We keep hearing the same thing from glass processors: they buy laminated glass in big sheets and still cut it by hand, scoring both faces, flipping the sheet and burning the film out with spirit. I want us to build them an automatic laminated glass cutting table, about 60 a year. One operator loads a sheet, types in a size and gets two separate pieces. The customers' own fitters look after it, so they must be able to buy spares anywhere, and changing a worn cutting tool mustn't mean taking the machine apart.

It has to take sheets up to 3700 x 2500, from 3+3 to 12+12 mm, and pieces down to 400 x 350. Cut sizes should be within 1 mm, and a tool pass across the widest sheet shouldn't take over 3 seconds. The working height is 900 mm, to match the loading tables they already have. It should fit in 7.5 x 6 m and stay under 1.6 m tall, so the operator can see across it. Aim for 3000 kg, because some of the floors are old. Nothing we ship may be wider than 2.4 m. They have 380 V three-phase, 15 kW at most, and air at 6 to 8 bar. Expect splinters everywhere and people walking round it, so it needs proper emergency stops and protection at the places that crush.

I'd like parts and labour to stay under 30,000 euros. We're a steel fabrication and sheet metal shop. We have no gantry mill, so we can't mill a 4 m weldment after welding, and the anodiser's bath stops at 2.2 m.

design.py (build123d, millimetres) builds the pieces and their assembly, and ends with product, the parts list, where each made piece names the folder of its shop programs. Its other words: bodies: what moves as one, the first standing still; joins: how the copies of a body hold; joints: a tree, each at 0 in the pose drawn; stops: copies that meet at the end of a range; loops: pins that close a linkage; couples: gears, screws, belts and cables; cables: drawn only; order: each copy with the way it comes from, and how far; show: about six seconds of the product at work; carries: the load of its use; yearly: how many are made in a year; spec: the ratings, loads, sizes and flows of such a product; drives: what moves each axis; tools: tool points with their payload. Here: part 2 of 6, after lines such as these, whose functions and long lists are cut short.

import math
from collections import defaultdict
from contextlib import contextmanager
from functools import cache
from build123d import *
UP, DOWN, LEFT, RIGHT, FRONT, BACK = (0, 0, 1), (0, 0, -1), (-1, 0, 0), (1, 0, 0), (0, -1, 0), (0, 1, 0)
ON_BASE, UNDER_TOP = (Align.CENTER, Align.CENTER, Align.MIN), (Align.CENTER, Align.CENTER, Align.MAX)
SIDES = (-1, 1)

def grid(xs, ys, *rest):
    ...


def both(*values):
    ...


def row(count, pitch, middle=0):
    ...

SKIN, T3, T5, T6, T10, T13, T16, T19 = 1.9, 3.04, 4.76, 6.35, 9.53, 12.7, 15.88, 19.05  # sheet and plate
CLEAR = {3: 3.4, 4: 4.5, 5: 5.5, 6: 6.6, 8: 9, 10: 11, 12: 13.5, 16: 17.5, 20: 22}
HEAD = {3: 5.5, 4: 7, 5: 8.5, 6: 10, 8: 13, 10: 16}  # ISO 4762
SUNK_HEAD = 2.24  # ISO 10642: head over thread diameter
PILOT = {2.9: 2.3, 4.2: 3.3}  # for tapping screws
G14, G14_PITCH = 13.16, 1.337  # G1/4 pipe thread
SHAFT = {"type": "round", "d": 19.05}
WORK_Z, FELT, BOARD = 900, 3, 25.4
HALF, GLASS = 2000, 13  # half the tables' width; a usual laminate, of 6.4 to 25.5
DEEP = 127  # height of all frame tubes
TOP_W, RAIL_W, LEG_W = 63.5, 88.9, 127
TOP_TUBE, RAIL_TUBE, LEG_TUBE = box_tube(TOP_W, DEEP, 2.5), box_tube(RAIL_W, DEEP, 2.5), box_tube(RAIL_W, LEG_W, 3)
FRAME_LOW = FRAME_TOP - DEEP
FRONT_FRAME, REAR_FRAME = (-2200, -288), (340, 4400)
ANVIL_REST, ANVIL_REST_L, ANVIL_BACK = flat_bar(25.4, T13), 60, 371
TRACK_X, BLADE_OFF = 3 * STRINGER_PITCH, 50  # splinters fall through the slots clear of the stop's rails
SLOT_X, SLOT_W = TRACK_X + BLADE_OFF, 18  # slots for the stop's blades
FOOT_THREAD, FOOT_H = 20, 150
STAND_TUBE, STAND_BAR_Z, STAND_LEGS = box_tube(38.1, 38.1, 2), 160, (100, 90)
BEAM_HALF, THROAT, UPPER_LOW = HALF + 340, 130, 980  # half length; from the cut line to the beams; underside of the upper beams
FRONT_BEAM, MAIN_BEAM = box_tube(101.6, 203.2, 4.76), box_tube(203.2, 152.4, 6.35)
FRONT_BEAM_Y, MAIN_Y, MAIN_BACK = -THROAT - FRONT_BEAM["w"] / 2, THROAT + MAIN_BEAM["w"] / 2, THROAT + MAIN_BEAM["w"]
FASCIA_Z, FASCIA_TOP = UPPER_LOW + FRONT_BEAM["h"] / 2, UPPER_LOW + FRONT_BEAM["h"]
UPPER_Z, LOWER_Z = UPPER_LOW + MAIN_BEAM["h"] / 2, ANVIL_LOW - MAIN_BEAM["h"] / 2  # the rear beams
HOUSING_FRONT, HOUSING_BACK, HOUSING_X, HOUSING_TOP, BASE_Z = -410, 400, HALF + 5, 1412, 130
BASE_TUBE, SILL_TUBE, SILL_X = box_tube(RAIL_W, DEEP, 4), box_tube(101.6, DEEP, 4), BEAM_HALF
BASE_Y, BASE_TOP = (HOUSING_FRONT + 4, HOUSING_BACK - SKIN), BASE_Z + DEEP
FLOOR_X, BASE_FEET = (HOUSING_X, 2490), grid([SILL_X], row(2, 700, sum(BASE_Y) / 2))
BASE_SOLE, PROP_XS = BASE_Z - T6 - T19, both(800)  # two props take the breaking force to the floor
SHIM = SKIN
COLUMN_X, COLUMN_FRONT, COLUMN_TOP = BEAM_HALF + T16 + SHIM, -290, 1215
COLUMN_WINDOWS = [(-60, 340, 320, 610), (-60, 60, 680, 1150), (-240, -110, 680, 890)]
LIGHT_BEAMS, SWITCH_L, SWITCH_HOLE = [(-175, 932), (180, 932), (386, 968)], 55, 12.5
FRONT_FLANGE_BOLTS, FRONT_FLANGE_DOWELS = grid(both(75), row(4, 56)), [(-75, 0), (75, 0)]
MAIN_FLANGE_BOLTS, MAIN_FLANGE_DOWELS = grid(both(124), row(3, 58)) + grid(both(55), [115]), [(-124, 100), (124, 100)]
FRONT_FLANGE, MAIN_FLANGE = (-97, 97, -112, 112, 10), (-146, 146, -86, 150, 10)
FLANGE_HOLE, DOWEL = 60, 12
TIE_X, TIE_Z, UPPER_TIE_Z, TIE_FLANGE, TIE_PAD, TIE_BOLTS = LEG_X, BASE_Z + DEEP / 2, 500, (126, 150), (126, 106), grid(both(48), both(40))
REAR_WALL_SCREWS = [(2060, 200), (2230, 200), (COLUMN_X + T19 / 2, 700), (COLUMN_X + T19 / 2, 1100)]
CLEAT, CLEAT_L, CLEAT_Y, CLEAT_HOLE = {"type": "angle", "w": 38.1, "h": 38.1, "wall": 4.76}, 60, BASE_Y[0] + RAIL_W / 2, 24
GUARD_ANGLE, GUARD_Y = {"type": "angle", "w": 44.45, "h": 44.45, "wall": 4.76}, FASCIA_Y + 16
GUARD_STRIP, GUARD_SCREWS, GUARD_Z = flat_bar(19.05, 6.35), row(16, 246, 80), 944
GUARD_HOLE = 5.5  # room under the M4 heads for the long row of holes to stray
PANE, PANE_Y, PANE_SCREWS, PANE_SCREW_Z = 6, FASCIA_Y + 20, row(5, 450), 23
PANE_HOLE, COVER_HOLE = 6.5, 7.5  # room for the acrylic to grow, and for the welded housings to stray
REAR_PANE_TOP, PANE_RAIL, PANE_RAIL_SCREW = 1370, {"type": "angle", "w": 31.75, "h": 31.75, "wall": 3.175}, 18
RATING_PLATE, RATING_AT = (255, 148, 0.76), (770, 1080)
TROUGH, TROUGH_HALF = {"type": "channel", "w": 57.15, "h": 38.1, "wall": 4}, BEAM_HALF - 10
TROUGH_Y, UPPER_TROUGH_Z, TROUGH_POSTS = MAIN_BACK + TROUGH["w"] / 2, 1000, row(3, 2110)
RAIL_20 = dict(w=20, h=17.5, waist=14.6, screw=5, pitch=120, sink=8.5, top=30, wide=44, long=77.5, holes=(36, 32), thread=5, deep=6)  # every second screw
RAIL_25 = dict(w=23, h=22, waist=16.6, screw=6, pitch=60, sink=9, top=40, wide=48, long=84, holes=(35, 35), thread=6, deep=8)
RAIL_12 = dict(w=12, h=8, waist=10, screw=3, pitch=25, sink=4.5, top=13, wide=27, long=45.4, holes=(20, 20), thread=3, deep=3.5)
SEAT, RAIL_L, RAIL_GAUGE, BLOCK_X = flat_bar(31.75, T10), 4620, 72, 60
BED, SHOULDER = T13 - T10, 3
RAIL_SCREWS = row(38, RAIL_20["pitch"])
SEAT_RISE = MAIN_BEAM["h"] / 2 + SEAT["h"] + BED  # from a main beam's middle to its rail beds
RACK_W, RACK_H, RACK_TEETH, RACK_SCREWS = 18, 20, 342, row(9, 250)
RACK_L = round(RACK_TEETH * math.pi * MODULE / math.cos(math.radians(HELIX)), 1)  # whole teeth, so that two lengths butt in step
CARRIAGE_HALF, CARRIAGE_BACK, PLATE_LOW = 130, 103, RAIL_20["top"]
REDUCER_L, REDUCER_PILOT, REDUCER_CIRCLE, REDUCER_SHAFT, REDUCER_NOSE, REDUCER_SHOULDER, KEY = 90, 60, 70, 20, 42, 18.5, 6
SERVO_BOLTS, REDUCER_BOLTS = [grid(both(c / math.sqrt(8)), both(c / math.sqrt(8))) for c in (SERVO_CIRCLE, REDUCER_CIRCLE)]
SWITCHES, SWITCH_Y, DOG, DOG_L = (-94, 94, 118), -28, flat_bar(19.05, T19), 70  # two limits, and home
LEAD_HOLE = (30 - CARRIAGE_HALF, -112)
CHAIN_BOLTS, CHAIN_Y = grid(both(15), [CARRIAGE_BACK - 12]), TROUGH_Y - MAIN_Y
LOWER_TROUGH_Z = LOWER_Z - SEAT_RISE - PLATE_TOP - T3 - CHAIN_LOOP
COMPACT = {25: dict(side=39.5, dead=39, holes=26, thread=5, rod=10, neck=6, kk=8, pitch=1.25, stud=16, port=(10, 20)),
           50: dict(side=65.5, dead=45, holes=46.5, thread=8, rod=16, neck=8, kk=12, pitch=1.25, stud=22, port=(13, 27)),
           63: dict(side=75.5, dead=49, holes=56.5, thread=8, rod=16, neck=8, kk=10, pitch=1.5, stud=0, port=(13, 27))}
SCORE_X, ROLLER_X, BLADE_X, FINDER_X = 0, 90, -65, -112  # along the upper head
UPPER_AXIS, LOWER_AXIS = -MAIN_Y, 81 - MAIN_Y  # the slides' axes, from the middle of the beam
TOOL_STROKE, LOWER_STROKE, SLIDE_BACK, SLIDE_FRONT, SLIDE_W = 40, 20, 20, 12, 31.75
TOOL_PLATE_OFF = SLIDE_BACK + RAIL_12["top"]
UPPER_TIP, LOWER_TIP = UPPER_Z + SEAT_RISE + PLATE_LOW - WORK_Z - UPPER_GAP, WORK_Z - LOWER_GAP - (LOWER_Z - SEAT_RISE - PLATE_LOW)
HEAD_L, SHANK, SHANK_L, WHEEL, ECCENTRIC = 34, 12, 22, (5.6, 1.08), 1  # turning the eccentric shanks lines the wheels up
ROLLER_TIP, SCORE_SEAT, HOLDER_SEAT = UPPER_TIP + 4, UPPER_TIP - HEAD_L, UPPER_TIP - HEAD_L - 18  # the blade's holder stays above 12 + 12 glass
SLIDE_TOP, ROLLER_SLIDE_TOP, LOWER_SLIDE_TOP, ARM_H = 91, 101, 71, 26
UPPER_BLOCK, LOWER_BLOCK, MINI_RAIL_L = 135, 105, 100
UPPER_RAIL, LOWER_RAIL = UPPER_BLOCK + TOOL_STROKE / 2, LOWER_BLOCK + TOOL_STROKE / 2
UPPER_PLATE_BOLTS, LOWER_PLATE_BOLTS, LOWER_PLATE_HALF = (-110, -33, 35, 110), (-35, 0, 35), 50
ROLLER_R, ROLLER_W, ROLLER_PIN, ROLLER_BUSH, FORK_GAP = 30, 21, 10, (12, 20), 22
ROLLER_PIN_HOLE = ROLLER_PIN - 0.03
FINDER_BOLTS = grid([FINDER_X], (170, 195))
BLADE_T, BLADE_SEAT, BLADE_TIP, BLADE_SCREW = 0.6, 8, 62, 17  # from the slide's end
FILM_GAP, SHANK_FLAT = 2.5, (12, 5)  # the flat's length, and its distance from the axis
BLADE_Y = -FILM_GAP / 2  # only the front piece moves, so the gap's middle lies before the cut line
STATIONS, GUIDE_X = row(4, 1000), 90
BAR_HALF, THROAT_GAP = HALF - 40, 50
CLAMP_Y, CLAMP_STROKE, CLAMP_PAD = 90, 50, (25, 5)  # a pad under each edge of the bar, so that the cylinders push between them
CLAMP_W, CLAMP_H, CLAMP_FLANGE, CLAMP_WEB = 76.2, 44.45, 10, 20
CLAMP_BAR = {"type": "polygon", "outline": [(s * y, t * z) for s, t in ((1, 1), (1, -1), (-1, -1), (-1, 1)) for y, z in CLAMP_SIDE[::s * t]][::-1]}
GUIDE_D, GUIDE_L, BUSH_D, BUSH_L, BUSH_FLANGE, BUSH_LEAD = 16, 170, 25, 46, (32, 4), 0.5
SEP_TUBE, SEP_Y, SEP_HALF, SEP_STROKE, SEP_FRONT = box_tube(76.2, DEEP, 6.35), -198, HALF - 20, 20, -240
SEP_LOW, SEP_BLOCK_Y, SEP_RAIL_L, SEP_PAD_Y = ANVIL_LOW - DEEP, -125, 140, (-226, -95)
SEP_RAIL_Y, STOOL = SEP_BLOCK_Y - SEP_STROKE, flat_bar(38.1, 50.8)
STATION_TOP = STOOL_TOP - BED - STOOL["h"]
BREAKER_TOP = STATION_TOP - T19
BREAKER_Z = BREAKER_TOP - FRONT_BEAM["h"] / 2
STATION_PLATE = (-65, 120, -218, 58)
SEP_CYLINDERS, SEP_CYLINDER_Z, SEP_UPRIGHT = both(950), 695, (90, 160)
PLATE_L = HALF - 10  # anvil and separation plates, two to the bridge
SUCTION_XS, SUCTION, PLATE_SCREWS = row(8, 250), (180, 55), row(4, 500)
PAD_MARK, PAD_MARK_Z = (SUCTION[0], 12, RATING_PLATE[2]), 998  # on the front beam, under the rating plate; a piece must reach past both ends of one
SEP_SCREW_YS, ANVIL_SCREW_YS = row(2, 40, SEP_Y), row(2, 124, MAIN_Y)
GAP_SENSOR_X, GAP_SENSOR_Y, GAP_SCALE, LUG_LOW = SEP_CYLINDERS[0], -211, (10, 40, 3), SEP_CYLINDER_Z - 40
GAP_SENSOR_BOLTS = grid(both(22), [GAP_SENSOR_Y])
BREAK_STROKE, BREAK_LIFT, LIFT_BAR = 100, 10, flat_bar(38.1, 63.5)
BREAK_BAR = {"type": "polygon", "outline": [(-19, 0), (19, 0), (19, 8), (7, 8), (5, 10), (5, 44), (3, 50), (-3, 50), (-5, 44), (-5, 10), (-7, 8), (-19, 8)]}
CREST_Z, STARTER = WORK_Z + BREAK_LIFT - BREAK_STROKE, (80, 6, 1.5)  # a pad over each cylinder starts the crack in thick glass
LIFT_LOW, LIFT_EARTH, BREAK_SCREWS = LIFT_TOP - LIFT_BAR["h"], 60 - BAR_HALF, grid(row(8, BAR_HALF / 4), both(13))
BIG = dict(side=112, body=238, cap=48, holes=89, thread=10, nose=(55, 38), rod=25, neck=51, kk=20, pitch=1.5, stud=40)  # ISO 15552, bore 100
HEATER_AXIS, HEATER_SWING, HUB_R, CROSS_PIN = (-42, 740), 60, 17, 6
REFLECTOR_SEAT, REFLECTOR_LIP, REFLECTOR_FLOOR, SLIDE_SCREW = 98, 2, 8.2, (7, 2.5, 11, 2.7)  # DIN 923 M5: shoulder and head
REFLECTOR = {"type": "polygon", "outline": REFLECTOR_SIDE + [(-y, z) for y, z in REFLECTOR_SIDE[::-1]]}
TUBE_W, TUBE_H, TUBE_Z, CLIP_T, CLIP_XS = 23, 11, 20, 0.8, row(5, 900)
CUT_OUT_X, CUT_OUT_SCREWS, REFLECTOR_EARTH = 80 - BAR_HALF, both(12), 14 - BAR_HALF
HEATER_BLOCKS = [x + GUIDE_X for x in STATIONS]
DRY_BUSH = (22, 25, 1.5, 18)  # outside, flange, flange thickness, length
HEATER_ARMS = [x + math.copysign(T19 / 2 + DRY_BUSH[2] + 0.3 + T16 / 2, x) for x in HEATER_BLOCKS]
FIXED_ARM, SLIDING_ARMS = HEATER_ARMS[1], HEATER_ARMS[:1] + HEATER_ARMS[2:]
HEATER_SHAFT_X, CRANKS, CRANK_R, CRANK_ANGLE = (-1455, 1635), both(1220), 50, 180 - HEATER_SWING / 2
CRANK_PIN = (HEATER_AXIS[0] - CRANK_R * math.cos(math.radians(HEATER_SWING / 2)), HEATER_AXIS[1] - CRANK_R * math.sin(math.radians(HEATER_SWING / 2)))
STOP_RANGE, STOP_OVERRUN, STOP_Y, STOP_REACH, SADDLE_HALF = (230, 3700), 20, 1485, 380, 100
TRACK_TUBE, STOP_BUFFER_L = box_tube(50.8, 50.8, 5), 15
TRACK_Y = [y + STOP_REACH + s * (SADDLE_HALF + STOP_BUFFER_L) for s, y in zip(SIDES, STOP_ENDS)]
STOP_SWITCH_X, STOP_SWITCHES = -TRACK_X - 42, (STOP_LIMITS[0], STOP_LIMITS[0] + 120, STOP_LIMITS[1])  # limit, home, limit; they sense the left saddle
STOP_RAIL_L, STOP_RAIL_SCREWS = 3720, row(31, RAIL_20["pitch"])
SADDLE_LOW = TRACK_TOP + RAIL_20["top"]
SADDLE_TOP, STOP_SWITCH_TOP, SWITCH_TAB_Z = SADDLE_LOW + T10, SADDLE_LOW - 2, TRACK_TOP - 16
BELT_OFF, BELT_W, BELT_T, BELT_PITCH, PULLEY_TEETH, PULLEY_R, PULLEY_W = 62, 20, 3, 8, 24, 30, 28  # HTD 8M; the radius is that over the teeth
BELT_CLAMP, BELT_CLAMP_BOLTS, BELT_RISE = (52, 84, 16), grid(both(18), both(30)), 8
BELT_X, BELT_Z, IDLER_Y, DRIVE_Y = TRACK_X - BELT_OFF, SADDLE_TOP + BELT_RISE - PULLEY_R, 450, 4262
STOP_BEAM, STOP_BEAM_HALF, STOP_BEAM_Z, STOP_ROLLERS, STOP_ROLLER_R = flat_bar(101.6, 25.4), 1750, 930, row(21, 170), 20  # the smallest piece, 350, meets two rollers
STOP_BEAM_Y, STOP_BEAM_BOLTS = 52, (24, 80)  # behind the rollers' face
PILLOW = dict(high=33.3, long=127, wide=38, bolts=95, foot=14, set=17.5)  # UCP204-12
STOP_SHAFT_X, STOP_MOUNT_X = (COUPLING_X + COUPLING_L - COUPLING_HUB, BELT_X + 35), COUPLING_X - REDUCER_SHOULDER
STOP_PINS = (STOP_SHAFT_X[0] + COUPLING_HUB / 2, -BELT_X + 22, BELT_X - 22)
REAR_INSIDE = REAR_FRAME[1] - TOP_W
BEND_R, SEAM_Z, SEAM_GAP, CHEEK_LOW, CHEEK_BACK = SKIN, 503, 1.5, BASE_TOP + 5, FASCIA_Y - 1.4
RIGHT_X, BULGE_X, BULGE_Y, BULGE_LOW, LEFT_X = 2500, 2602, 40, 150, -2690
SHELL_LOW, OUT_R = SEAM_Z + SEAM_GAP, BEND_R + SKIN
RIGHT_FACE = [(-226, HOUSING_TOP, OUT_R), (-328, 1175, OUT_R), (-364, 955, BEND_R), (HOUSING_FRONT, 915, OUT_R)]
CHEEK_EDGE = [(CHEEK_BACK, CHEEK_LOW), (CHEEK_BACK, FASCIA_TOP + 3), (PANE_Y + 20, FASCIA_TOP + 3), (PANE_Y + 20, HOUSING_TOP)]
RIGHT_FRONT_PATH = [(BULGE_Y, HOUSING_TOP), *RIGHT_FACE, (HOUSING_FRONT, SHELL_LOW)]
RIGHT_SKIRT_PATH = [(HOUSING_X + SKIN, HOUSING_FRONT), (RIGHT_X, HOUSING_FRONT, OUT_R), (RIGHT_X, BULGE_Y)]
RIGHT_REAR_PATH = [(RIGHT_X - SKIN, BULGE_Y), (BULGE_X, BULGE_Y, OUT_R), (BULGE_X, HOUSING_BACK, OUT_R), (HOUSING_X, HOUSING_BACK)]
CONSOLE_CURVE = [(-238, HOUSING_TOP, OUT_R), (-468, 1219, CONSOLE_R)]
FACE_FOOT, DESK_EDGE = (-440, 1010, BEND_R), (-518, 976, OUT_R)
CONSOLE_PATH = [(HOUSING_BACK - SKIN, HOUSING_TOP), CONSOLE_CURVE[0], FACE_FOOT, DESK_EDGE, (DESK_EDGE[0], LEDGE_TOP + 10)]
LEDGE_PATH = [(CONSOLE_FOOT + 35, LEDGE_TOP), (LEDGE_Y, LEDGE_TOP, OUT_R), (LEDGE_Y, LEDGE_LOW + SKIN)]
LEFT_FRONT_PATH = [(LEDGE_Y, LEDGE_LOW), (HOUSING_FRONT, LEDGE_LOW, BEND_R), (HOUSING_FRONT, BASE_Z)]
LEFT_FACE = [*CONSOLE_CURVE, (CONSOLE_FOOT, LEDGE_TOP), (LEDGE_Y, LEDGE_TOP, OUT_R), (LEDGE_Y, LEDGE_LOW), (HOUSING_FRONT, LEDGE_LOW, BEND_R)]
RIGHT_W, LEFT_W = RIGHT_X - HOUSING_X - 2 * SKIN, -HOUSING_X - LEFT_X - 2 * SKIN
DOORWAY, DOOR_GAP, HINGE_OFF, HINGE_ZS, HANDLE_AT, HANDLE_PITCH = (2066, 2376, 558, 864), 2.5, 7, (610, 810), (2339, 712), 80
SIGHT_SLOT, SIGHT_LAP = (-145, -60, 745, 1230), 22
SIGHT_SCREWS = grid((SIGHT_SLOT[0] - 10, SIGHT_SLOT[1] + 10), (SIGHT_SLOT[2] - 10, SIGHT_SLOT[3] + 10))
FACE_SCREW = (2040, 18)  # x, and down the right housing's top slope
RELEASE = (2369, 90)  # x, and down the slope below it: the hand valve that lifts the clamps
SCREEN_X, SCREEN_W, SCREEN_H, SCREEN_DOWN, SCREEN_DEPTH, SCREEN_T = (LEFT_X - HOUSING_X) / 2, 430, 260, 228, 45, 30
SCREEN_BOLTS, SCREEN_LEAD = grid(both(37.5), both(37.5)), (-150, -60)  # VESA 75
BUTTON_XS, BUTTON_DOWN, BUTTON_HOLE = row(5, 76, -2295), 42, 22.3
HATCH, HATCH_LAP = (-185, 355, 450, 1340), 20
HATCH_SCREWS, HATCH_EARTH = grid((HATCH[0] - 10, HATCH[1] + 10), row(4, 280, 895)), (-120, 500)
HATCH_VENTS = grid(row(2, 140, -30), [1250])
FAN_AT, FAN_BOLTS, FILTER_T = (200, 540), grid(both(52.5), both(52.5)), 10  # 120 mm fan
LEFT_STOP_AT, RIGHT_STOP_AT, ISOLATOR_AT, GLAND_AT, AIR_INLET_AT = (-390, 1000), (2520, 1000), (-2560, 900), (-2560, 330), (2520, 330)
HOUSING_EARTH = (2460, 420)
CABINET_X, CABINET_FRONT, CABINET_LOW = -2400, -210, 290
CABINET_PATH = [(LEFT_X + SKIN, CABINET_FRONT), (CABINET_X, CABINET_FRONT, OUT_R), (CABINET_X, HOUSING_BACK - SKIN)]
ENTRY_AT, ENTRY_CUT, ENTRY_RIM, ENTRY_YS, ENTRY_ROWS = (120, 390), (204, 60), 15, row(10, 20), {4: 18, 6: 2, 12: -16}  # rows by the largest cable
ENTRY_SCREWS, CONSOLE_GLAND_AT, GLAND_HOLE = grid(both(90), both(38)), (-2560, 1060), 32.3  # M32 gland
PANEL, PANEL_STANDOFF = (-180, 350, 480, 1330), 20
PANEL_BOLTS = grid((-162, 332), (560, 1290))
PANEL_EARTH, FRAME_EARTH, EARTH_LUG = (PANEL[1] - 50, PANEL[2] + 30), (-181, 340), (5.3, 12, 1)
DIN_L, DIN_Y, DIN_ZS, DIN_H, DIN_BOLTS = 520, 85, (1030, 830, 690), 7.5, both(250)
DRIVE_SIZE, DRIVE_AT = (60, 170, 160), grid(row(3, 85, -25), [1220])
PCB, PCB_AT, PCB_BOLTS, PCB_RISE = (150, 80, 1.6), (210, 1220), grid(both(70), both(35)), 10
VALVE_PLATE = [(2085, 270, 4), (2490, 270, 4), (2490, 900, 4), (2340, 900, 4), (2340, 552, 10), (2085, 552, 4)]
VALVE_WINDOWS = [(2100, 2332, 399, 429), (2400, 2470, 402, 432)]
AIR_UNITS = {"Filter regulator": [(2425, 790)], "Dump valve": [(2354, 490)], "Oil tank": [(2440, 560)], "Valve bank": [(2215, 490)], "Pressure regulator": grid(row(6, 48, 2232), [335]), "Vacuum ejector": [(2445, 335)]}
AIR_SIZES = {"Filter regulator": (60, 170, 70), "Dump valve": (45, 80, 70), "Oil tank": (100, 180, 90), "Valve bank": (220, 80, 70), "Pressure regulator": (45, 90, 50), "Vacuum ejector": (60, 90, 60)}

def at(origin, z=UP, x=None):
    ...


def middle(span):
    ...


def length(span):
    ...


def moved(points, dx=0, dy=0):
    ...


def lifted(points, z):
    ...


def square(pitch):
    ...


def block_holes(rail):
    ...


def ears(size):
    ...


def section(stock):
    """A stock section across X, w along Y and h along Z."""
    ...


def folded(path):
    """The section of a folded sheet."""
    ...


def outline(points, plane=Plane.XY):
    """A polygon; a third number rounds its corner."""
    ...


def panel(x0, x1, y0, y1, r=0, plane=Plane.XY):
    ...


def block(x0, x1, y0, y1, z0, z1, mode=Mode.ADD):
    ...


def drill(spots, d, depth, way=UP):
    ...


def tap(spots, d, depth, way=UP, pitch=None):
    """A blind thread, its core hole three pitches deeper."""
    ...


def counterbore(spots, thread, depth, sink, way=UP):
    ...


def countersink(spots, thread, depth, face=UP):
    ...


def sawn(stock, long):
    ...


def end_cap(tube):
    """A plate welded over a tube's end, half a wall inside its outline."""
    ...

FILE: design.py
def make_front_base_beam():
    with BuildPart() as beam:
        extrude(section(BASE_TUBE), amount=SILL_X - SILL_TUBE["w"] / 2, both=True)
        drill(grid(both(HOUSING_X - CLEAT_HOLE), [0], DEEP / 2), 5, BASE_TUBE["wall"], DOWN)
    return beam.part


def make_rear_base_beam():
    with BuildPart() as beam:
        extrude(section(BASE_TUBE), amount=SILL_X - SILL_TUBE["w"] / 2, both=True)
        drill([(s * x, -RAIL_W / 2, z - TIE_Z) for s in SIDES for x, z in REAR_WALL_SCREWS[:2]], 5, BASE_TUBE["wall"], BACK)
    return beam.part


def make_floor_plate():
    with BuildPart() as plate:
        extrude(panel(*FLOOR_X, HOUSING_FRONT, BASE_Y[1], 3), amount=T6)
        drill(BASE_FEET, CLEAR[FOOT_THREAD], T6)
    return plate.part


def column_holes(front, main):
    return moved(front, FRONT_BEAM_Y, FASCIA_Z) + moved(front, FRONT_BEAM_Y, BREAKER_Z) + [(MAIN_Y + y, z0 + s * z) for z0, s in ((UPPER_Z, 1), (LOWER_Z, -1)) for y, z in main]


def make_column():
    with BuildPart() as column:
        extrude(outline([(COLUMN_FRONT, BASE_TOP), (BASE_Y[1], BASE_TOP), (BASE_Y[1], COLUMN_TOP, 20), (COLUMN_FRONT, COLUMN_TOP, 40)]), amount=T19)
        for window in COLUMN_WINDOWS:
            extrude(panel(*window, 30), amount=T19, mode=Mode.SUBTRACT)
        drill(column_holes(FRONT_FLANGE_BOLTS, MAIN_FLANGE_BOLTS), CLEAR[16], T19)
        drill(column_holes(FRONT_FLANGE_DOWELS, MAIN_FLANGE_DOWELS), DOWEL, T19)
        drill(column_holes([(0, 0)], [(0, 0)]), FLANGE_HOLE, T19)
        drill(LIGHT_BEAMS, SWITCH_HOLE, T19)
        drill([FRAME_EARTH], 5, T19)
        tap([(BASE_Y[1], z, T19 / 2) for _, z in REAR_WALL_SCREWS[2:]], 5, 12, LEFT)
    return column.part


def make_front_flange():
    with BuildPart() as flange:
        extrude(panel(*FRONT_FLANGE), amount=T16)
        drill(FRONT_FLANGE_BOLTS, 16, T16)
        drill(FRONT_FLANGE_DOWELS, DOWEL, T16)
        drill([(0, 0)], FLANGE_HOLE, T16)
    return flange.part


def make_main_flange():
    with BuildPart() as flange:
        extrude(panel(*MAIN_FLANGE), amount=T16)
        drill(MAIN_FLANGE_BOLTS, 16, T16)
        drill(MAIN_FLANGE_DOWELS, DOWEL, T16)
        drill([(0, 0)], FLANGE_HOLE, T16)
        drill([(0, SEAT_RISE + PLATE_LOW + T16 / 2)], 8, T16)  # buffer
    return flange.part


def shim(flange, beam, holes):
    w, h = beam["w"] / 2 - 10, beam["h"] / 2 - 10
    with BuildPart() as sheet:
        extrude(panel(*flange), amount=SHIM)
        extrude(panel(-w, w, -h, h, 10), amount=SHIM, mode=Mode.SUBTRACT)
        drill(holes, CLEAR[16], SHIM)
    return sheet.part


def make_front_shim():
    return shim(FRONT_FLANGE, FRONT_BEAM, FRONT_FLANGE_BOLTS + FRONT_FLANGE_DOWELS)


def make_main_shim():
    return shim(MAIN_FLANGE, MAIN_BEAM, MAIN_FLANGE_BOLTS + MAIN_FLANGE_DOWELS)


def make_beam_prop():
    return sawn(LEG_TUBE, BREAKER_TOP - FRONT_BEAM["h"] - BASE_SOLE - T19)


def make_fascia_beam():
    return sawn(FRONT_BEAM, 2 * BEAM_HALF)


def make_breaker_beam():
    with BuildPart() as beam:
        extrude(section(FRONT_BEAM), amount=BEAM_HALF, both=True)
        drill(lifted(moved(GAP_SENSOR_BOLTS, GAP_SENSOR_X, -FRONT_BEAM_Y), FRONT_BEAM["h"] / 2), 4, FRONT_BEAM["wall"], DOWN)
    return beam.part


def make_upper_beam():
    return sawn(MAIN_BEAM, 2 * BEAM_HALF)


def plate_screws(ys):
    return [(s * PLATE_L / 2 + x, y) for s in SIDES for x, y in grid(PLATE_SCREWS, ys)]


def make_lower_beam():
    with BuildPart() as beam:
        extrude(section(MAIN_BEAM), amount=BEAM_HALF, both=True)
        drill(lifted(moved(plate_screws(ANVIL_SCREW_YS), 0, -MAIN_Y), MAIN_BEAM["h"] / 2), 6, MAIN_BEAM["wall"], DOWN)
    return beam.part


def make_rail_seat():
    with BuildPart() as seat:
        extrude(section(SEAT), amount=RAIL_L / 2, both=True)
        drill(grid(RAIL_SCREWS, [0], T10 / 2), RAIL_20["screw"], T10, DOWN)
    return seat.part


def rack_screws():
    return [s * RACK_L / 2 + x for s in SIDES for x in RACK_SCREWS]


def make_rack_seat():
    with BuildPart() as seat:
        extrude(section(SEAT), amount=RAIL_L / 2, both=True)
        drill(grid(rack_screws(), [0], T10 / 2), 6, T10, DOWN)
    return seat.part


def bed(long, wide, xs, thread, rail=None):
    with BuildPart() as resin:
        block(-long / 2, long / 2, -wide / 2, wide / 2, -BED, 0)
        if rail:
            block(-long / 2, long / 2, rail["w"] / 2, wide / 2, 0, SHOULDER)
        drill(grid(xs, [0]), CLEAR[thread], BED, DOWN)
    return resin.part


def make_rail_bed():
    return bed(RAIL_L, SEAT["w"], RAIL_SCREWS, RAIL_20["screw"], RAIL_20)


def make_rack_bed():
    return bed(RAIL_L, SEAT["w"], rack_screws(), 6)


def make_stool_bed():
    return bed(SEP_RAIL_L, STOOL["w"], row(3, RAIL_25["pitch"]), RAIL_25["screw"], RAIL_25)


def make_switch_dog():
    return sawn(DOG, DOG_L)


def pane_screws():
    return [s * HALF / 2 + x for s in SIDES for x in PANE_SCREWS]


def make_upper_trough():
    with BuildPart() as trough:
        extrude(section(TROUGH), amount=TROUGH_HALF, both=True)
        drill([(x, TROUGH["w"] / 2, PANE_SCREW_Z) for x in pane_screws()], 4, TROUGH["wall"], FRONT)
    return trough.part


def make_lower_trough():
    return sawn(TROUGH, 2 * TROUGH_HALF)


def make_trough_post():
    return sawn(STAND_TUBE, LOWER_TROUGH_Z - BASE_TOP)


def make_guard_angle():
    with BuildPart() as angle:
        extrude(section(GUARD_ANGLE), amount=HALF, both=True)
        drill([(-x, 0, UPPER_LOW - GUARD_Z) for x in GUARD_SCREWS], 4, GUARD_ANGLE["wall"], BACK)
    return angle.part


def make_guard_strip():
    with BuildPart() as strip:
        extrude(section(GUARD_STRIP), amount=HALF, both=True)
        drill(grid(GUARD_SCREWS, [0], GUARD_STRIP["h"] / 2), GUARD_HOLE, GUARD_STRIP["h"], DOWN)
    return strip.part


def make_pane_angle():
    with BuildPart() as angle:
        extrude(section(CLEAT), amount=HALF, both=True)
        drill([(x, 0, PANE_SCREW_Z) for x in pane_screws()], 4, CLEAT["wall"], BACK)
    return angle.part


def make_pane_rail():
    with BuildPart() as angle:
        extrude(section(PANE_RAIL), amount=HALF, both=True)
        drill([(x, 0, PANE_RAIL_SCREW) for x in pane_screws()], 4, PANE_RAIL["wall"], BACK)
    return angle.part


def make_pane_post():
    back, low = MAIN_BACK + TROUGH["w"], UPPER_TROUGH_Z - 16
    with BuildPart() as post:
        extrude(outline([(MAIN_BACK, UPPER_TROUGH_Z), (MAIN_BACK, low), (back + 8, low, 10), (back + 32, low + 36, 20), (back + 14, REAR_PANE_TOP, 5), (back, REAR_PANE_TOP), (back, UPPER_TROUGH_Z)]), amount=T6)
    return post.part


def pane(short, low, high, screw_zs):
    """Half the bridge's length."""
    with BuildPart() as sheet:
        extrude(panel(short - HALF / 2, HALF / 2 - short, low, high, 2), amount=PANE)
        drill(grid(PANE_SCREWS, screw_zs), PANE_HOLE, PANE)
    return sheet.part


def make_front_pane():
    return pane(0.5, 7, HOUSING_TOP - FASCIA_TOP, [PANE_SCREW_Z])


REAR_PANE_SCREW_ZS = (PANE_SCREW_Z, REAR_PANE_TOP - PANE_RAIL_SCREW - UPPER_TROUGH_Z)


def make_rear_pane():
    return pane(T6 + 2, 2, REAR_PANE_TOP - UPPER_TROUGH_Z, REAR_PANE_SCREW_ZS)


def make_rating_plate():
    w, h, t = RATING_PLATE
    with BuildPart() as plate:
        extrude(panel(-w / 2, w / 2, -h / 2, h / 2, 3), amount=t)
    return plate.part


def make_pad_mark():
    with BuildPart() as mark:
        Box(*PAD_MARK, align=ON_BASE)
    return mark.part


def make_anvil_plate():
    with BuildPart() as plate:
        extrude(panel(-PLATE_L / 2, PLATE_L / 2, THROAT_GAP, ANVIL_BACK), amount=T13)
        countersink(grid(PLATE_SCREWS, ANVIL_SCREW_YS, T13), 6, T13)
    return plate.part


def make_anvil_felt():
    with BuildPart() as cloth:
        extrude(panel(-PLATE_L / 2, PLATE_L / 2, THROAT_GAP, ANVIL_BACK), amount=FELT)
    return cloth.part


# ================================================================ carriages and tool slides
def carriage_block_screws():
    return [p for x, y in grid(both(BLOCK_X), both(RAIL_GAUGE)) for p in moved(block_holes(RAIL_20), x, y)]


def switch_spots(flip):
    return [(flip * x, SWITCH_Y) for x in SWITCHES]


def carriage_plate(flip, axis, nose, cylinders, plate_bolts):
    with BuildPart() as plate:
        extrude(panel(-CARRIAGE_HALF, CARRIAGE_HALF, axis - nose, CARRIAGE_BACK, 12), amount=T16)
        drill([(0, 0)], REDUCER_PILOT, T16)
        drill(REDUCER_BOLTS + grid(plate_bolts, [axis + TOOL_PLATE_OFF + T13 / 2]), CLEAR[6], T16)
        drill(carriage_block_screws(), CLEAR[5], T16)
        drill(CHAIN_BOLTS, 5, T16)
        drill(switch_spots(flip), 12, T16)
        for x, bore in cylinders:
            drill(moved(square(COMPACT[bore]["holes"]), x, axis), CLEAR[COMPACT[bore]["thread"]], T16)
        drill([LEAD_HOLE], 20, T16)
    return plate.part


def make_upper_carriage_plate():
    return carriage_plate(1, UPPER_AXIS, 42, [(SCORE_X, 25), (ROLLER_X, 50), (BLADE_X, 25)], UPPER_PLATE_BOLTS)


def make_lower_carriage_plate():
    return carriage_plate(-1, LOWER_AXIS, 24, [(SCORE_X, 25)], LOWER_PLATE_BOLTS)


def mini_rail_screws(xs, depth):
    return grid(xs, row(4, RAIL_12["pitch"], depth))


def tool_plate(half, xs, rail_depth, bolts, more=()):
    with BuildPart() as plate:
        extrude(outline([(-half, 0), (half, 0), (half, rail_depth + 52, 10), (-half, rail_depth + 52, 10)]), amount=T13)
        drill(mini_rail_screws(xs, rail_depth) + list(more), 3, T13)
        tap(grid(bolts, [0], T13 / 2), 6, 17, BACK)
    return plate.part


def make_upper_tool_plate():
    return tool_plate(CARRIAGE_HALF, (SCORE_X, ROLLER_X, BLADE_X), UPPER_RAIL, UPPER_PLATE_BOLTS, FINDER_BOLTS)


def make_lower_tool_plate():
    return tool_plate(LOWER_PLATE_HALF, [SCORE_X], LOWER_RAIL, LOWER_PLATE_BOLTS)


def slide_fixings(top, block_depth, front, bore):
    """Slides lie on their side: X is the depth, Y runs back to the rail."""
    drill_at = [(block_depth + u, -front, v) for u, v in block_holes(RAIL_12)]
    drill(drill_at, CLEAR[3], front + SLIDE_BACK, BACK)
    if front > SLIDE_FRONT:
        counterbore(drill_at, 3, front, front - SLIDE_FRONT, BACK)
    tap([(top, 0, 0)], COMPACT[bore]["kk"], COMPACT[bore]["stud"] - 3, RIGHT, COMPACT[bore]["pitch"])


def upper_slide(end):
    with BuildPart() as slide:
        extrude(panel(SLIDE_TOP, end, -SLIDE_FRONT, SLIDE_BACK, 1), amount=SLIDE_W / 2, both=True)
        slide_fixings(SLIDE_TOP, UPPER_BLOCK, SLIDE_FRONT, 25)
        drill([(end, 0, 0)], SHANK, ARM_H, LEFT)
        drill([(end - ARM_H / 2, -SLIDE_FRONT, 0)], 5, SLIDE_FRONT, BACK)
    return slide.part


def make_score_slide():
    return upper_slide(SCORE_SEAT)


def make_blade_slide():
    return upper_slide(HOLDER_SEAT)


def make_lower_slide():
    end, reach = LOWER_TIP - HEAD_L, MAIN_Y + LOWER_AXIS
    with BuildPart() as slide:
        extrude(outline([(LOWER_SLIDE_TOP, SLIDE_BACK, 1), (LOWER_SLIDE_TOP, -SLIDE_FRONT, 1), (end - ARM_H, -SLIDE_FRONT, 8), (end - ARM_H, -reach - SLIDE_FRONT, 1),
                         (end, -reach - SLIDE_FRONT, 1), (end, SLIDE_BACK, 1)]), amount=SLIDE_W / 2, both=True)
        slide_fixings(LOWER_SLIDE_TOP, LOWER_BLOCK, SLIDE_FRONT, 25)
        drill([(end, -reach, 0)], SHANK, ARM_H, LEFT)
        drill([(end - ARM_H / 2, -reach - SLIDE_FRONT, 0)], 5, SLIDE_FRONT, BACK)
    return slide.part


def make_roller_slide():
    axle, gap = ROLLER_TIP - ROLLER_R, FORK_GAP / 2
    root, end = axle - ROLLER_R - 4, axle + 14
    with BuildPart() as slide:
        extrude(outline([(ROLLER_SLIDE_TOP, SLIDE_BACK, 1), (ROLLER_SLIDE_TOP, -SLIDE_BACK, 1), (end, -SLIDE_BACK, 1), (end, -gap, 1), (root, -gap, 8), (root, gap, 8),
                         (end, gap, 1), (end, SLIDE_BACK, 1)]), amount=SLIDE_W / 2, both=True)
        slide_fixings(ROLLER_SLIDE_TOP, UPPER_BLOCK, SLIDE_BACK, 50)
        drill([(axle, -SLIDE_BACK, 0)], ROLLER_PIN_HOLE, 2 * SLIDE_BACK, BACK)
    return slide.part


ROLLER_BORE = ROLLER_BUSH[0]
ROLLER_PROFILE = [(ROLLER_R - 7, ROLLER_W), (ROLLER_R, ROLLER_W / 2 + 2), (ROLLER_R, ROLLER_W / 2 - 2), (ROLLER_R - 7, 0)]
BUSH_BORE = GUIDE_D + 0.3  # four rods to a bar: room for their pitch and for warmth
BUSH_PROFILE = [(BUSH_D / 2 - 0.5, BUSH_L), (BUSH_D / 2 + 0.03, BUSH_L - 1.5), (BUSH_D / 2 + 0.03, 0), (BUSH_FLANGE[0] / 2, 0), (BUSH_FLANGE[0] / 2, -BUSH_FLANGE[1])]
HOLDER_R, HOLDER_L = 10, 26
HOLDER_PROFILE = [(SHANK / 2 - 0.52, SHANK_L), (SHANK / 2 - 0.02, SHANK_L - 0.5), (SHANK / 2 - 0.02, 0), (HOLDER_R, 0), (HOLDER_R, -HOLDER_L)]


def turned(profile, bore=0):
    with BuildPart() as piece:
        revolve(outline([(bore / 2, profile[0][1]), *profile, (bore / 2, profile[-1][1])], Plane.XZ), Axis.Z)
    return piece.part


def make_breaking_roller():
    return turned(ROLLER_PROFILE, ROLLER_BORE)


def make_blade_holder():
    seat, (flat_l, flat) = BLADE_Y + BLADE_T / 2, SHANK_FLAT
    with BuildPart() as holder:
        add(turned(HOLDER_PROFILE))
        block(-HOLDER_R, HOLDER_R, -HOLDER_R, seat, -HOLDER_L, -BLADE_SEAT, Mode.SUBTRACT)
        block(-HOLDER_R, HOLDER_R, -HOLDER_R, -flat, (ARM_H - flat_l) / 2, (ARM_H + flat_l) / 2, Mode.SUBTRACT)  # the set screw bears here, and lines the blade up with the cut
        drill([(0, seat, -BLADE_SCREW)], 4, HOLDER_R - seat, BACK)
    return holder.part


def make_chain_bracket():
    with BuildPart() as bracket:
        extrude(panel(-25, 25, CHAIN_BOLTS[0][1] - 10, CHAIN_Y + 22, 4), amount=T3)
        drill(CHAIN_BOLTS, CLEAR[5], T3)
    return bracket.part


# ================================================================ clamps
def make_clamp_bracket():
    half = THROAT - CLAMP_Y
    with BuildPart() as bracket:
        extrude(panel(-48, GUIDE_X + 30, -half, half, 2), amount=T13)
        drill(square(COMPACT[63]["holes"]), CLEAR[8], T13)
        drill([(GUIDE_X, 0)], BUSH_D, T13)
    return bracket.part


def make_guide_bush():
    with BuildPart() as bush:
        add(turned(BUSH_PROFILE, BUSH_BORE))
        chamfer(bush.edges().filter_by(GeomType.CIRCLE).group_by(SortBy.RADIUS)[0], BUSH_LEAD)
    return bush.part


def make_clamp_bar():
    with BuildPart() as bar:
        extrude(section(CLAMP_BAR), amount=BAR_HALF, both=True)
        countersink(grid(STATIONS + HEATER_BLOCKS, [0], -CLAMP_H / 2), 10, CLAMP_H, DOWN)
    return bar.part


def make_clamp_pad():
    with BuildPart() as pad:
        Box(BAR_HALF, *CLAMP_PAD, align=ON_BASE)
    return pad.part


# ================================================================ breaking bar
def heater_block_screws():
    return grid([GUIDE_X], row(2, 18, HEATER_AXIS[0]))


def make_station_plate():
    with BuildPart() as plate:
        extrude(panel(*STATION_PLATE, 8), amount=T19)
        drill([(0, 0)], BIG["nose"][0] + 1, T19)
        drill(square(BIG["holes"]), CLEAR[10], T19)
        drill([(GUIDE_X, 0)], BUSH_D, T19)
        drill(heater_block_screws(), CLEAR[6], T19)
    return plate.part


def make_lifting_beam():
    high = LIFT_BAR["h"]
    with BuildPart() as beam:
        extrude(section(LIFT_BAR), amount=BAR_HALF, both=True)
        tap(grid(STATIONS, [0], -high / 2), BIG["kk"], BIG["stud"] - 6, UP, BIG["pitch"])
        countersink(grid(HEATER_BLOCKS, [0], high / 2), 10, high)
        tap(lifted(BREAK_SCREWS, high / 2), 5, 11, DOWN)
        tap([(LIFT_EARTH, 0, -high / 2)], 5, 13)
    return beam.part


def make_breaking_bar():
    with BuildPart() as bar:
        extrude(section(BREAK_BAR), amount=BAR_HALF / 2, both=True)  # two lengths, which fit the anodising bath
        drill([(x - BAR_HALF / 2, y) for x, y in BREAK_SCREWS if x > 0], CLEAR[5], 8)
    return bar.part


def make_starter_pad():
    with BuildPart() as pad:
        Box(*STARTER, align=ON_BASE)
    return pad.part


# ================================================================ separation beam
def make_rail_stool():
    with BuildPart() as stool:
        extrude(section(STOOL), amount=SEP_RAIL_L / 2, both=True)
        tap(grid(row(3, RAIL_25["pitch"]), [0], STOOL["h"] / 2), 6, 16, DOWN)
    return stool.part


def make_cylinder_upright():
    w, h = SEP_UPRIGHT
    with BuildPart() as upright:
        extrude(panel(-w / 2, w / 2, w / 2 - h, w / 2, 4), amount=T13)
        drill(square(COMPACT[63]["holes"]), CLEAR[8], T13)
    return upright.part


def suction_xs():
    return [s * PLATE_L / 2 + x for s in SIDES for x in SUCTION_XS]


def make_separation_tube():
    wall = SEP_TUBE["wall"]
    with BuildPart() as tube:
        extrude(section(SEP_TUBE), amount=SEP_HALF, both=True)
        drill(grid(suction_xs(), [0], DEEP / 2), G14, wall, DOWN)
        drill([(SEP_HALF - 60, 0, -DEEP / 2)], G14, wall)  # vacuum port
        drill(lifted(moved(plate_screws(SEP_SCREW_YS), 0, -SEP_Y), DEEP / 2), 6, wall, DOWN)
    return tube.part


def make_separation_cap():
    return end_cap(SEP_TUBE)


def make_block_pad():
    with BuildPart() as pad:
        extrude(panel(-50, 50, *SEP_PAD_Y, 4), amount=T13)
        drill(moved(block_holes(RAIL_25), 0, SEP_BLOCK_Y), CLEAR[6], T13)
    return pad.part

def make_pull_lug():
    with BuildPart() as lug:
        extrude(outline([(-40, SEP_LOW - SEP_CYLINDER_Z), (-20, LUG_LOW - SEP_CYLINDER_Z, 4), (20, LUG_LOW - SEP_CYLINDER_Z, 4), (40, SEP_LOW - SEP_CYLINDER_Z)]), amount=T13)
        drill([(0, 0)], CLEAR[10], T13)
    return lug.part


def suction_bed(thick):
    w, h = SUCTION[0] / 2 + 2, SUCTION[1] / 2 + 2
    with BuildPart() as sheet:
        extrude(panel(-PLATE_L / 2, PLATE_L / 2, SEP_FRONT, -THROAT_GAP), amount=thick)
        for x in SUCTION_XS:
            extrude(panel(x - w, x + w, SEP_Y - h, SEP_Y + h, 14), amount=thick, mode=Mode.SUBTRACT)
    return sheet.part


def make_separation_plate():
    with BuildPart() as plate:
        add(suction_bed(T13))
        countersink(grid(PLATE_SCREWS, SEP_SCREW_YS, T13), 6, T13)
    return plate.part


def make_separation_felt():
    return suction_bed(FELT)


# ================================================================ heater
SHAFT_BORE = 19.1
CRANK_PIN_WAY = (0, math.cos(math.radians(CRANK_ANGLE - 90)), math.sin(math.radians(CRANK_ANGLE - 90)))


def cross_drill(xs, way):
    drill([Vector(x, 0, 0) - Vector(way) * SHAFT["d"] for x in xs], CROSS_PIN, 2 * SHAFT["d"], way)


def make_heater_shaft():
    with BuildPart() as shaft:
        extrude(section(SHAFT), amount=length(HEATER_SHAFT_X) / 2, both=True)
        cross_drill([x - middle(HEATER_SHAFT_X) for x in HEATER_ARMS], BACK)
        cross_drill([x - middle(HEATER_SHAFT_X) for x in CRANKS], CRANK_PIN_WAY)
    return shaft.part


def make_heater_block():
    low = STATION_TOP - HEATER_AXIS[1]
    with BuildPart() as post:
        extrude(outline([(-HUB_R, low), (HUB_R, low), (HUB_R, HUB_R, 15), (-HUB_R, HUB_R, 15)]), amount=T19 / 2, both=True)
        drill([(0, 0, -T19 / 2)], DRY_BUSH[0], T19)
        tap([(y - HEATER_AXIS[0], low, 0) for _, y in heater_block_screws()], 6, 14, BACK)
    return post.part


def make_heater_arm():
    reach = -HEATER_AXIS[0]
    with BuildPart() as arm:
        extrude(outline([(-HUB_R, -HUB_R, 15), (HUB_R, -HUB_R, 15), (HUB_R, 40, 30), (31, 78, 30), (reach + 12, 91, 2), (reach + 12, REFLECTOR_SEAT, 1),
                         (reach - 16, REFLECTOR_SEAT, 1), (-HUB_R, 12, 15)]), amount=T16 / 2, both=True)
        drill([(0, 0, -T16 / 2)], SHAFT_BORE, T16)
        drill([(-HUB_R, 0, 0)], CROSS_PIN, 2 * HUB_R, RIGHT)
        tap([(reach, REFLECTOR_SEAT, 0)], 5, 9.2, FRONT)
    return arm.part


def make_heater_crank():
    with BuildPart() as crank:
        extrude(outline([(-HUB_R, -HUB_R, 12), (10, -HUB_R, 15), (CRANK_R + 10, -9, 8), (CRANK_R + 10, 9, 8), (10, HUB_R, 15), (-HUB_R, HUB_R, 12)]), amount=T16 / 2, both=True)
        drill([(0, 0, -T16 / 2)], SHAFT_BORE, T16)
        drill([(0, -HUB_R, 0)], CROSS_PIN, 2 * HUB_R, BACK)
        drill([(CRANK_R, 0, -T16 / 2)], 8, T16)
    return crank.part


def make_pivot_lug():
    root = -THROAT - CRANK_PIN[0]
    with BuildPart() as lug:
        extrude(outline([(root, -70), (12, -12, 6), (12, 10, 6), (root, 10)]), amount=T13)
        drill([(0, 0)], 6, T13)
    return lug.part


def make_reflector():
    with BuildPart() as reflector:
        extrude(section(REFLECTOR), amount=BAR_HALF, both=True)
        drill(grid([FIXED_ARM, REFLECTOR_EARTH], [0]), CLEAR[5], REFLECTOR_FLOOR)
        drill(grid(CLIP_XS, [0]), PILOT[4.2], REFLECTOR_FLOOR)
        drill(grid([CUT_OUT_X], CUT_OUT_SCREWS), PILOT[2.9], REFLECTOR_LIP)
    return reflector.part


# ================================================================ positioning stop
def make_stop_track():
    with BuildPart() as track:
        extrude(section(TRACK_TUBE), amount=length(TRACK_Y) / 2, both=True)
        drill(grid(STOP_RAIL_SCREWS, [0], TRACK_TUBE["h"] / 2), RAIL_20["screw"], TRACK_TUBE["wall"], DOWN)
    return track.part


def make_track_end():
    half, buffer_z = TRACK_TUBE["w"] / 2 - 2, SADDLE_LOW + T10 / 2 - FRAME_LOW
    with BuildPart() as end:
        extrude(panel(-half, half, 2, buffer_z + 15, 4), amount=T10)
        drill([(0, buffer_z)], 6, T10)
    return end.part


def make_switch_tab():
    with BuildPart() as tab:
        extrude(panel(-16, -STOP_SWITCH_X - TRACK_X - TRACK_TUBE["w"] / 2, -16, 16, 2), amount=T5)
        drill([(0, 0)], SWITCH_HOLE, T5)
    return tab.part


def saddle_screws():
    return [(y, x + u) for u in both(BLOCK_X) for x, y in block_holes(RAIL_20)]


def make_stop_saddle():
    with BuildPart() as saddle:
        extrude(panel(-BELT_OFF - 27, BLADE_OFF + 12, -SADDLE_HALF, SADDLE_HALF, 5), amount=T10)
        drill(saddle_screws() + moved(BELT_CLAMP_BOLTS, -BELT_OFF), CLEAR[5], T10)
    return saddle.part


def make_stop_blade():
    top, under, tip = STOP_BEAM_Z - SADDLE_TOP, WORK_Z + 5 - SADDLE_TOP, 10 - STOP_REACH
    with BuildPart() as blade:
        extrude(outline([(-32, 0), (32, 0), (32, top, 15), (tip, top, 2), (tip, under, 8), (-32, under, 10)]), amount=T13)
        tap([(y - STOP_REACH, top, T13 / 2) for y in STOP_BEAM_BOLTS], 6, 13, FRONT)
    return blade.part


def make_stop_beam():
    high = STOP_BEAM["h"]
    with BuildPart() as beam:
        extrude(section(STOP_BEAM), amount=STOP_BEAM_HALF, both=True)
        drill(grid(STOP_ROLLERS, [STOP_ROLLER_R - STOP_BEAM_Y], high / 2), 10, high, DOWN)
        drill(grid(both(SLOT_X), [y - STOP_BEAM_Y for y in STOP_BEAM_BOLTS], high / 2), CLEAR[6], high, DOWN)
    return beam.part


def make_stop_shaft():
    with BuildPart() as shaft:
        extrude(section(SHAFT), amount=length(STOP_SHAFT_X) / 2, both=True)
        cross_drill([x - middle(STOP_SHAFT_X) for x in STOP_PINS], DOWN)
    return shaft.part


def make_bearing_shelf():
    with BuildPart() as shelf:
        extrude(panel(-28, 28, -68, REAR_INSIDE - DRIVE_Y, 2), amount=T13)
        drill(grid([0], both(PILLOW["bolts"] / 2)), 10, T13)
    return shelf.part


def make_reducer_mount():
    with BuildPart() as mount:
        extrude(panel(-48, REAR_INSIDE - DRIVE_Y, -48, 48, 2), amount=T13)
        drill([(0, 0)], REDUCER_PILOT + 0.3, T13)
        drill(REDUCER_BOLTS, CLEAR[6], T13)
    return mount.part


def make_idler_lug():
    with BuildPart() as lug:
        extrude(panel(REAR_FRAME[0] + TOP_W - IDLER_Y, 22, -25, 25, 2), amount=T16)
        drill([(0, 0)], 10, T16)
    return lug.part


# ================================================================ right housing
def on_slope(top, foot, x, down, depth=0):
    """On a sloping face that is given by its corners in y and z; z points out of the housing."""
    fall = (Vector(foot[:2]) - Vector(top[:2])).normalized()
    spot = Vector(top[:2]) + fall * down
    return at((x, spot.X, spot.Y), (0, fall.Y, -fall.X), RIGHT) * Pos(0, 0, -depth)


def in_shell(x):
    """Turns a place into the coordinates of a folded shell that begins at x."""
    return Plane((x, 0, 0), x_dir=BACK, z_dir=RIGHT).location.inverse()


def pierce(place, d):
    with Locations(place):
        Cylinder(d / 2, 4 * SKIN, mode=Mode.SUBTRACT)


FACE_SCREW_AT = on_slope(*RIGHT_FACE[:2], *FACE_SCREW)
RELEASE_AT = on_slope(*RIGHT_FACE[1:3], *RELEASE)


def make_right_front():
    x0, x1, z0, z1 = DOORWAY
    with BuildPart() as front:
        extrude(folded(RIGHT_FRONT_PATH), amount=RIGHT_W)
        block(HOUSING_FRONT - 1, HOUSING_FRONT + 5, z0, z1, x0 - HOUSING_X - SKIN, x1 - HOUSING_X - SKIN, Mode.SUBTRACT)
        pierce(in_shell(HOUSING_X + SKIN) * FACE_SCREW_AT, PILOT[4.2])
        pierce(in_shell(HOUSING_X + SKIN) * RELEASE_AT, BUTTON_HOLE)
    return front.part


def make_right_side():
    with BuildPart() as side:
        extrude(outline([*RIGHT_FRONT_PATH, (BULGE_Y, SHELL_LOW)]), amount=SKIN)
        extrude(panel(*SIGHT_SLOT, 10), amount=SKIN, mode=Mode.SUBTRACT)
        drill(SIGHT_SCREWS, CLEAR[4], SKIN)
    return side.part


def make_right_cheek():
    with BuildPart() as cheek:
        extrude(outline([*CHEEK_EDGE, *RIGHT_FACE, (HOUSING_FRONT, CHEEK_LOW)]), amount=SKIN)
    return cheek.part


def make_right_skirt():
    with BuildPart() as skirt:
        extrude(folded(RIGHT_SKIRT_PATH), amount=SEAM_Z - BASE_Z)
    return skirt.part


def rear_wall_holes(spots, d, low):
    drill([(x, HOUSING_BACK, z - low) for x, z in spots], d, SKIN, FRONT)


def make_right_rear():
    with BuildPart() as rear:
        extrude(folded(RIGHT_REAR_PATH), amount=HOUSING_TOP - SKIN - SHELL_LOW)
        rear_wall_holes(REAR_WALL_SCREWS[2:], COVER_HOLE, SHELL_LOW)
        rear_wall_holes([RIGHT_STOP_AT], BUTTON_HOLE, SHELL_LOW)
    return rear.part


def make_right_rear_skirt():
    with BuildPart() as skirt:
        extrude(folded(RIGHT_REAR_PATH), amount=SEAM_Z - BULGE_LOW)
        rear_wall_holes(REAR_WALL_SCREWS[:2], COVER_HOLE, BULGE_LOW)
        rear_wall_holes([AIR_INLET_AT], BUTTON_HOLE, BULGE_LOW)
        rear_wall_holes([HOUSING_EARTH], CLEAR[5], BULGE_LOW)
    return skirt.part


def make_right_lid():
    with BuildPart() as lid:
        extrude(outline([(HOUSING_X, BULGE_Y), *RIGHT_REAR_PATH[1:]]), amount=SKIN)
    return lid.part


def make_splice_strip():
    with BuildPart() as strip:
        extrude(panel(-140, 140, -20, 20, 2), amount=SKIN)
    return strip.part


def make_cleat():
    with BuildPart() as cleat:
        extrude(section(CLEAT), amount=CLEAT_L / 2, both=True)
        drill([(0, CLEAT_HOLE, 0)], COVER_HOLE, CLEAT["wall"])
    return cleat.part


def handle_screws():
    return grid([HANDLE_AT[0]], row(2, HANDLE_PITCH, HANDLE_AT[1]))


def make_door():
    x0, x1, z0, z1 = DOORWAY
    with BuildPart() as door:
        extrude(panel(x0 + DOOR_GAP, x1 - DOOR_GAP, z0 + DOOR_GAP, z1 - DOOR_GAP, 2), amount=SKIN)
        drill(handle_screws(), CLEAR[4], SKIN)
    return door.part


def make_sight_pane():
    y0, y1, z0, z1 = SIGHT_SLOT
    with BuildPart() as sheet:
        extrude(panel(y0 - SIGHT_LAP, y1 + SIGHT_LAP, z0 - SIGHT_LAP, z1 + SIGHT_LAP, 5), amount=PANE)
        drill(SIGHT_SCREWS, 6, PANE)
    return sheet.part


# ================================================================ console housing
SCREEN_WINDOW = on_slope(CONSOLE_CURVE[0], FACE_FOOT, SCREEN_X, SCREEN_DOWN)
SCREEN_FRAME = SCREEN_WINDOW * Pos(0, 0, -SCREEN_DEPTH)
BUTTONS = [on_slope(FACE_FOOT, DESK_EDGE, x, BUTTON_DOWN) for x in BUTTON_XS]


def make_console():
    shell = in_shell(LEFT_X + SKIN)
    with BuildPart() as console:
        extrude(folded(CONSOLE_PATH), amount=LEFT_W)
        with Locations(shell * SCREEN_WINDOW):
            Box(SCREEN_W, SCREEN_H, 4 * SKIN, mode=Mode.SUBTRACT)
        for place in BUTTONS:
            pierce(shell * place, BUTTON_HOLE)
    return console.part


def make_ledge():
    with BuildPart() as ledge:
        extrude(folded(LEDGE_PATH), amount=LEFT_W)
    return ledge.part


def make_left_front():
    with BuildPart() as front:
        extrude(folded(LEFT_FRONT_PATH), amount=LEFT_W)
    return front.part


def make_left_cheek():
    with BuildPart() as cheek:
        extrude(outline([*CHEEK_EDGE, *LEFT_FACE, (HOUSING_FRONT, CHEEK_LOW)]), amount=SKIN)
    return cheek.part


def make_left_side():
    with BuildPart() as side:
        extrude(outline([(HOUSING_BACK, HOUSING_TOP), *LEFT_FACE, (HOUSING_FRONT, BASE_Z), (HOUSING_BACK, BASE_Z)]), amount=SKIN)
        extrude(panel(*HATCH, 10), amount=SKIN, mode=Mode.SUBTRACT)
        drill(HATCH_SCREWS, PILOT[4.2], SKIN)
        drill([LEFT_STOP_AT], BUTTON_HOLE, SKIN)
    return side.part


def make_left_rear():
    with BuildPart() as rear:
        extrude(panel(LEFT_X + SKIN, -HOUSING_X, BASE_Z, HOUSING_TOP), amount=SKIN)
        drill([(-x, z) for x, z in REAR_WALL_SCREWS], COVER_HOLE, SKIN)
        drill([(-HOUSING_EARTH[0], HOUSING_EARTH[1])], CLEAR[5], SKIN)
        drill([ISOLATOR_AT], BUTTON_HOLE, SKIN)
        drill([GLAND_AT], GLAND_HOLE, SKIN)
    return rear.part


def make_hatch():
    y0, y1, z0, z1 = HATCH
    with BuildPart() as hatch:
        extrude(panel(y0 - HATCH_LAP, y1 + HATCH_LAP, z0 - HATCH_LAP, z1 + HATCH_LAP, 6), amount=SKIN)
        drill(HATCH_SCREWS + moved(FAN_BOLTS, *FAN_AT), CLEAR[4], SKIN)
        drill([HATCH_EARTH], CLEAR[5], SKIN)
        with BuildSketch():  # filtered air goes in through the fan and out at the top
            with Locations(FAN_AT, *HATCH_VENTS):
                with GridLocations(1, 10, 1, 9):
                    SlotOverall(88, 5)
        extrude(amount=SKIN, mode=Mode.SUBTRACT)
    return hatch.part


def make_screen_plate():
    with BuildPart() as plate:
        extrude(panel(LEFT_X + SKIN - SCREEN_X, -HOUSING_X - SKIN - SCREEN_X, -SCREEN_H / 2, SCREEN_H / 2), amount=SKIN)
        drill(SCREEN_BOLTS, CLEAR[4], SKIN)
        drill([SCREEN_LEAD], 40, SKIN)
    return plate.part


# ================================================================ cabinet, control panel and valve plate
ENTRY_WINDOW = (ENTRY_AT[0] - ENTRY_CUT[0] / 2, ENTRY_AT[0] + ENTRY_CUT[0] / 2, ENTRY_AT[1] - ENTRY_CUT[1] / 2 - CABINET_LOW, ENTRY_AT[1] + ENTRY_CUT[1] / 2 - CABINET_LOW)


def make_cabinet_wall():
    with BuildPart() as wall:
        extrude(folded(CABINET_PATH), amount=HOUSING_TOP - SKIN - CABINET_LOW)
        block(CABINET_X - SKIN, CABINET_X, *ENTRY_WINDOW, Mode.SUBTRACT)
        drill([(CABINET_X, y, z - CABINET_LOW) for y, z in moved(ENTRY_SCREWS, *ENTRY_AT)], PILOT[4.2], SKIN, LEFT)
        drill([(CONSOLE_GLAND_AT[0], CABINET_FRONT, CONSOLE_GLAND_AT[1] - CABINET_LOW)], GLAND_HOLE, SKIN, BACK)
    return wall.part


def make_cabinet_floor():
    with BuildPart() as floor:
        extrude(outline([*CABINET_PATH, (LEFT_X + SKIN, HOUSING_BACK - SKIN)]), amount=SKIN)
    return floor.part


def make_control_panel():
    with BuildPart() as plate:
        extrude(panel(*PANEL, 6), amount=T3)
        drill(PANEL_BOLTS, CLEAR[8], T3)
        drill(grid([DIN_Y + y for y in DIN_BOLTS], DIN_ZS) + [p for spot in DRIVE_AT for p in moved(ears(DRIVE_SIZE), *spot)], 4, T3)
        drill(moved(PCB_BOLTS, *PCB_AT), 3, T3)
        drill([PANEL_EARTH], CLEAR[5], T3)
    return plate.part


def air_unit_screws():
    return [p for name, spots in AIR_UNITS.items() for spot in spots for p in moved(ears(AIR_SIZES[name]), *spot)]


def make_valve_plate():
    with BuildPart() as plate:
        extrude(outline(VALVE_PLATE), amount=T5)
        for window in VALVE_WINDOWS:
            extrude(panel(*window, 8), amount=T5, mode=Mode.SUBTRACT)
        drill(air_unit_screws(), 4, T5)
    return plate.part


def make_valve_board():
    with BuildPart() as board:
        Box(*PCB, align=ON_BASE)
        drill(PCB_BOLTS, 3.2, PCB[2])
    return board.part


# ================================================================ fasteners
def hexagon(across, z, height, mode=Mode.ADD):
    with BuildSketch(Plane.XY.offset(z)) as shape:
        RegularPolygon(across / 2, 6, major_radius=False)
    extrude(shape.sketch, amount=height, mode=mode)


def make_cap_screw(d, long):
    with BuildPart() as screw:
        Cylinder(HEAD[d] / 2, d, align=ON_BASE)
        Cylinder(d / 2, long, align=UNDER_TOP)
        hexagon(0.8 * d, d / 2, d / 2, Mode.SUBTRACT)
    return screw.part


def make_button_screw(d, long):
    with BuildPart() as screw:
        Cone(0.95 * d, 0.5 * d, 0.55 * d, align=ON_BASE)
        Cylinder(d / 2, long, align=UNDER_TOP)
        hexagon(0.6 * d, 0.15 * d, d, Mode.SUBTRACT)
    return screw.part


def make_sunk_screw(d, long):
    with BuildPart() as screw:
        Cone(d / 2, SUNK_HEAD * d / 2, (SUNK_HEAD - 1) * d / 2, align=UNDER_TOP)
        Cylinder(d / 2, long, align=UNDER_TOP)
        hexagon(round(0.63 * d), -0.42 * d, d, Mode.SUBTRACT)
    return screw.part


def make_hex_bolt(d, long):
    with BuildPart() as bolt:
        Cylinder(d / 2, long, align=UNDER_TOP)
        hexagon(1.5 * d, 0, 0.625 * d)
    return bolt.part


def make_set_screw(d, long):
    with BuildPart() as screw:
        Cylinder(d / 2, long, align=UNDER_TOP)
        hexagon(d / 2, -3, 3, Mode.SUBTRACT)
    return screw.part
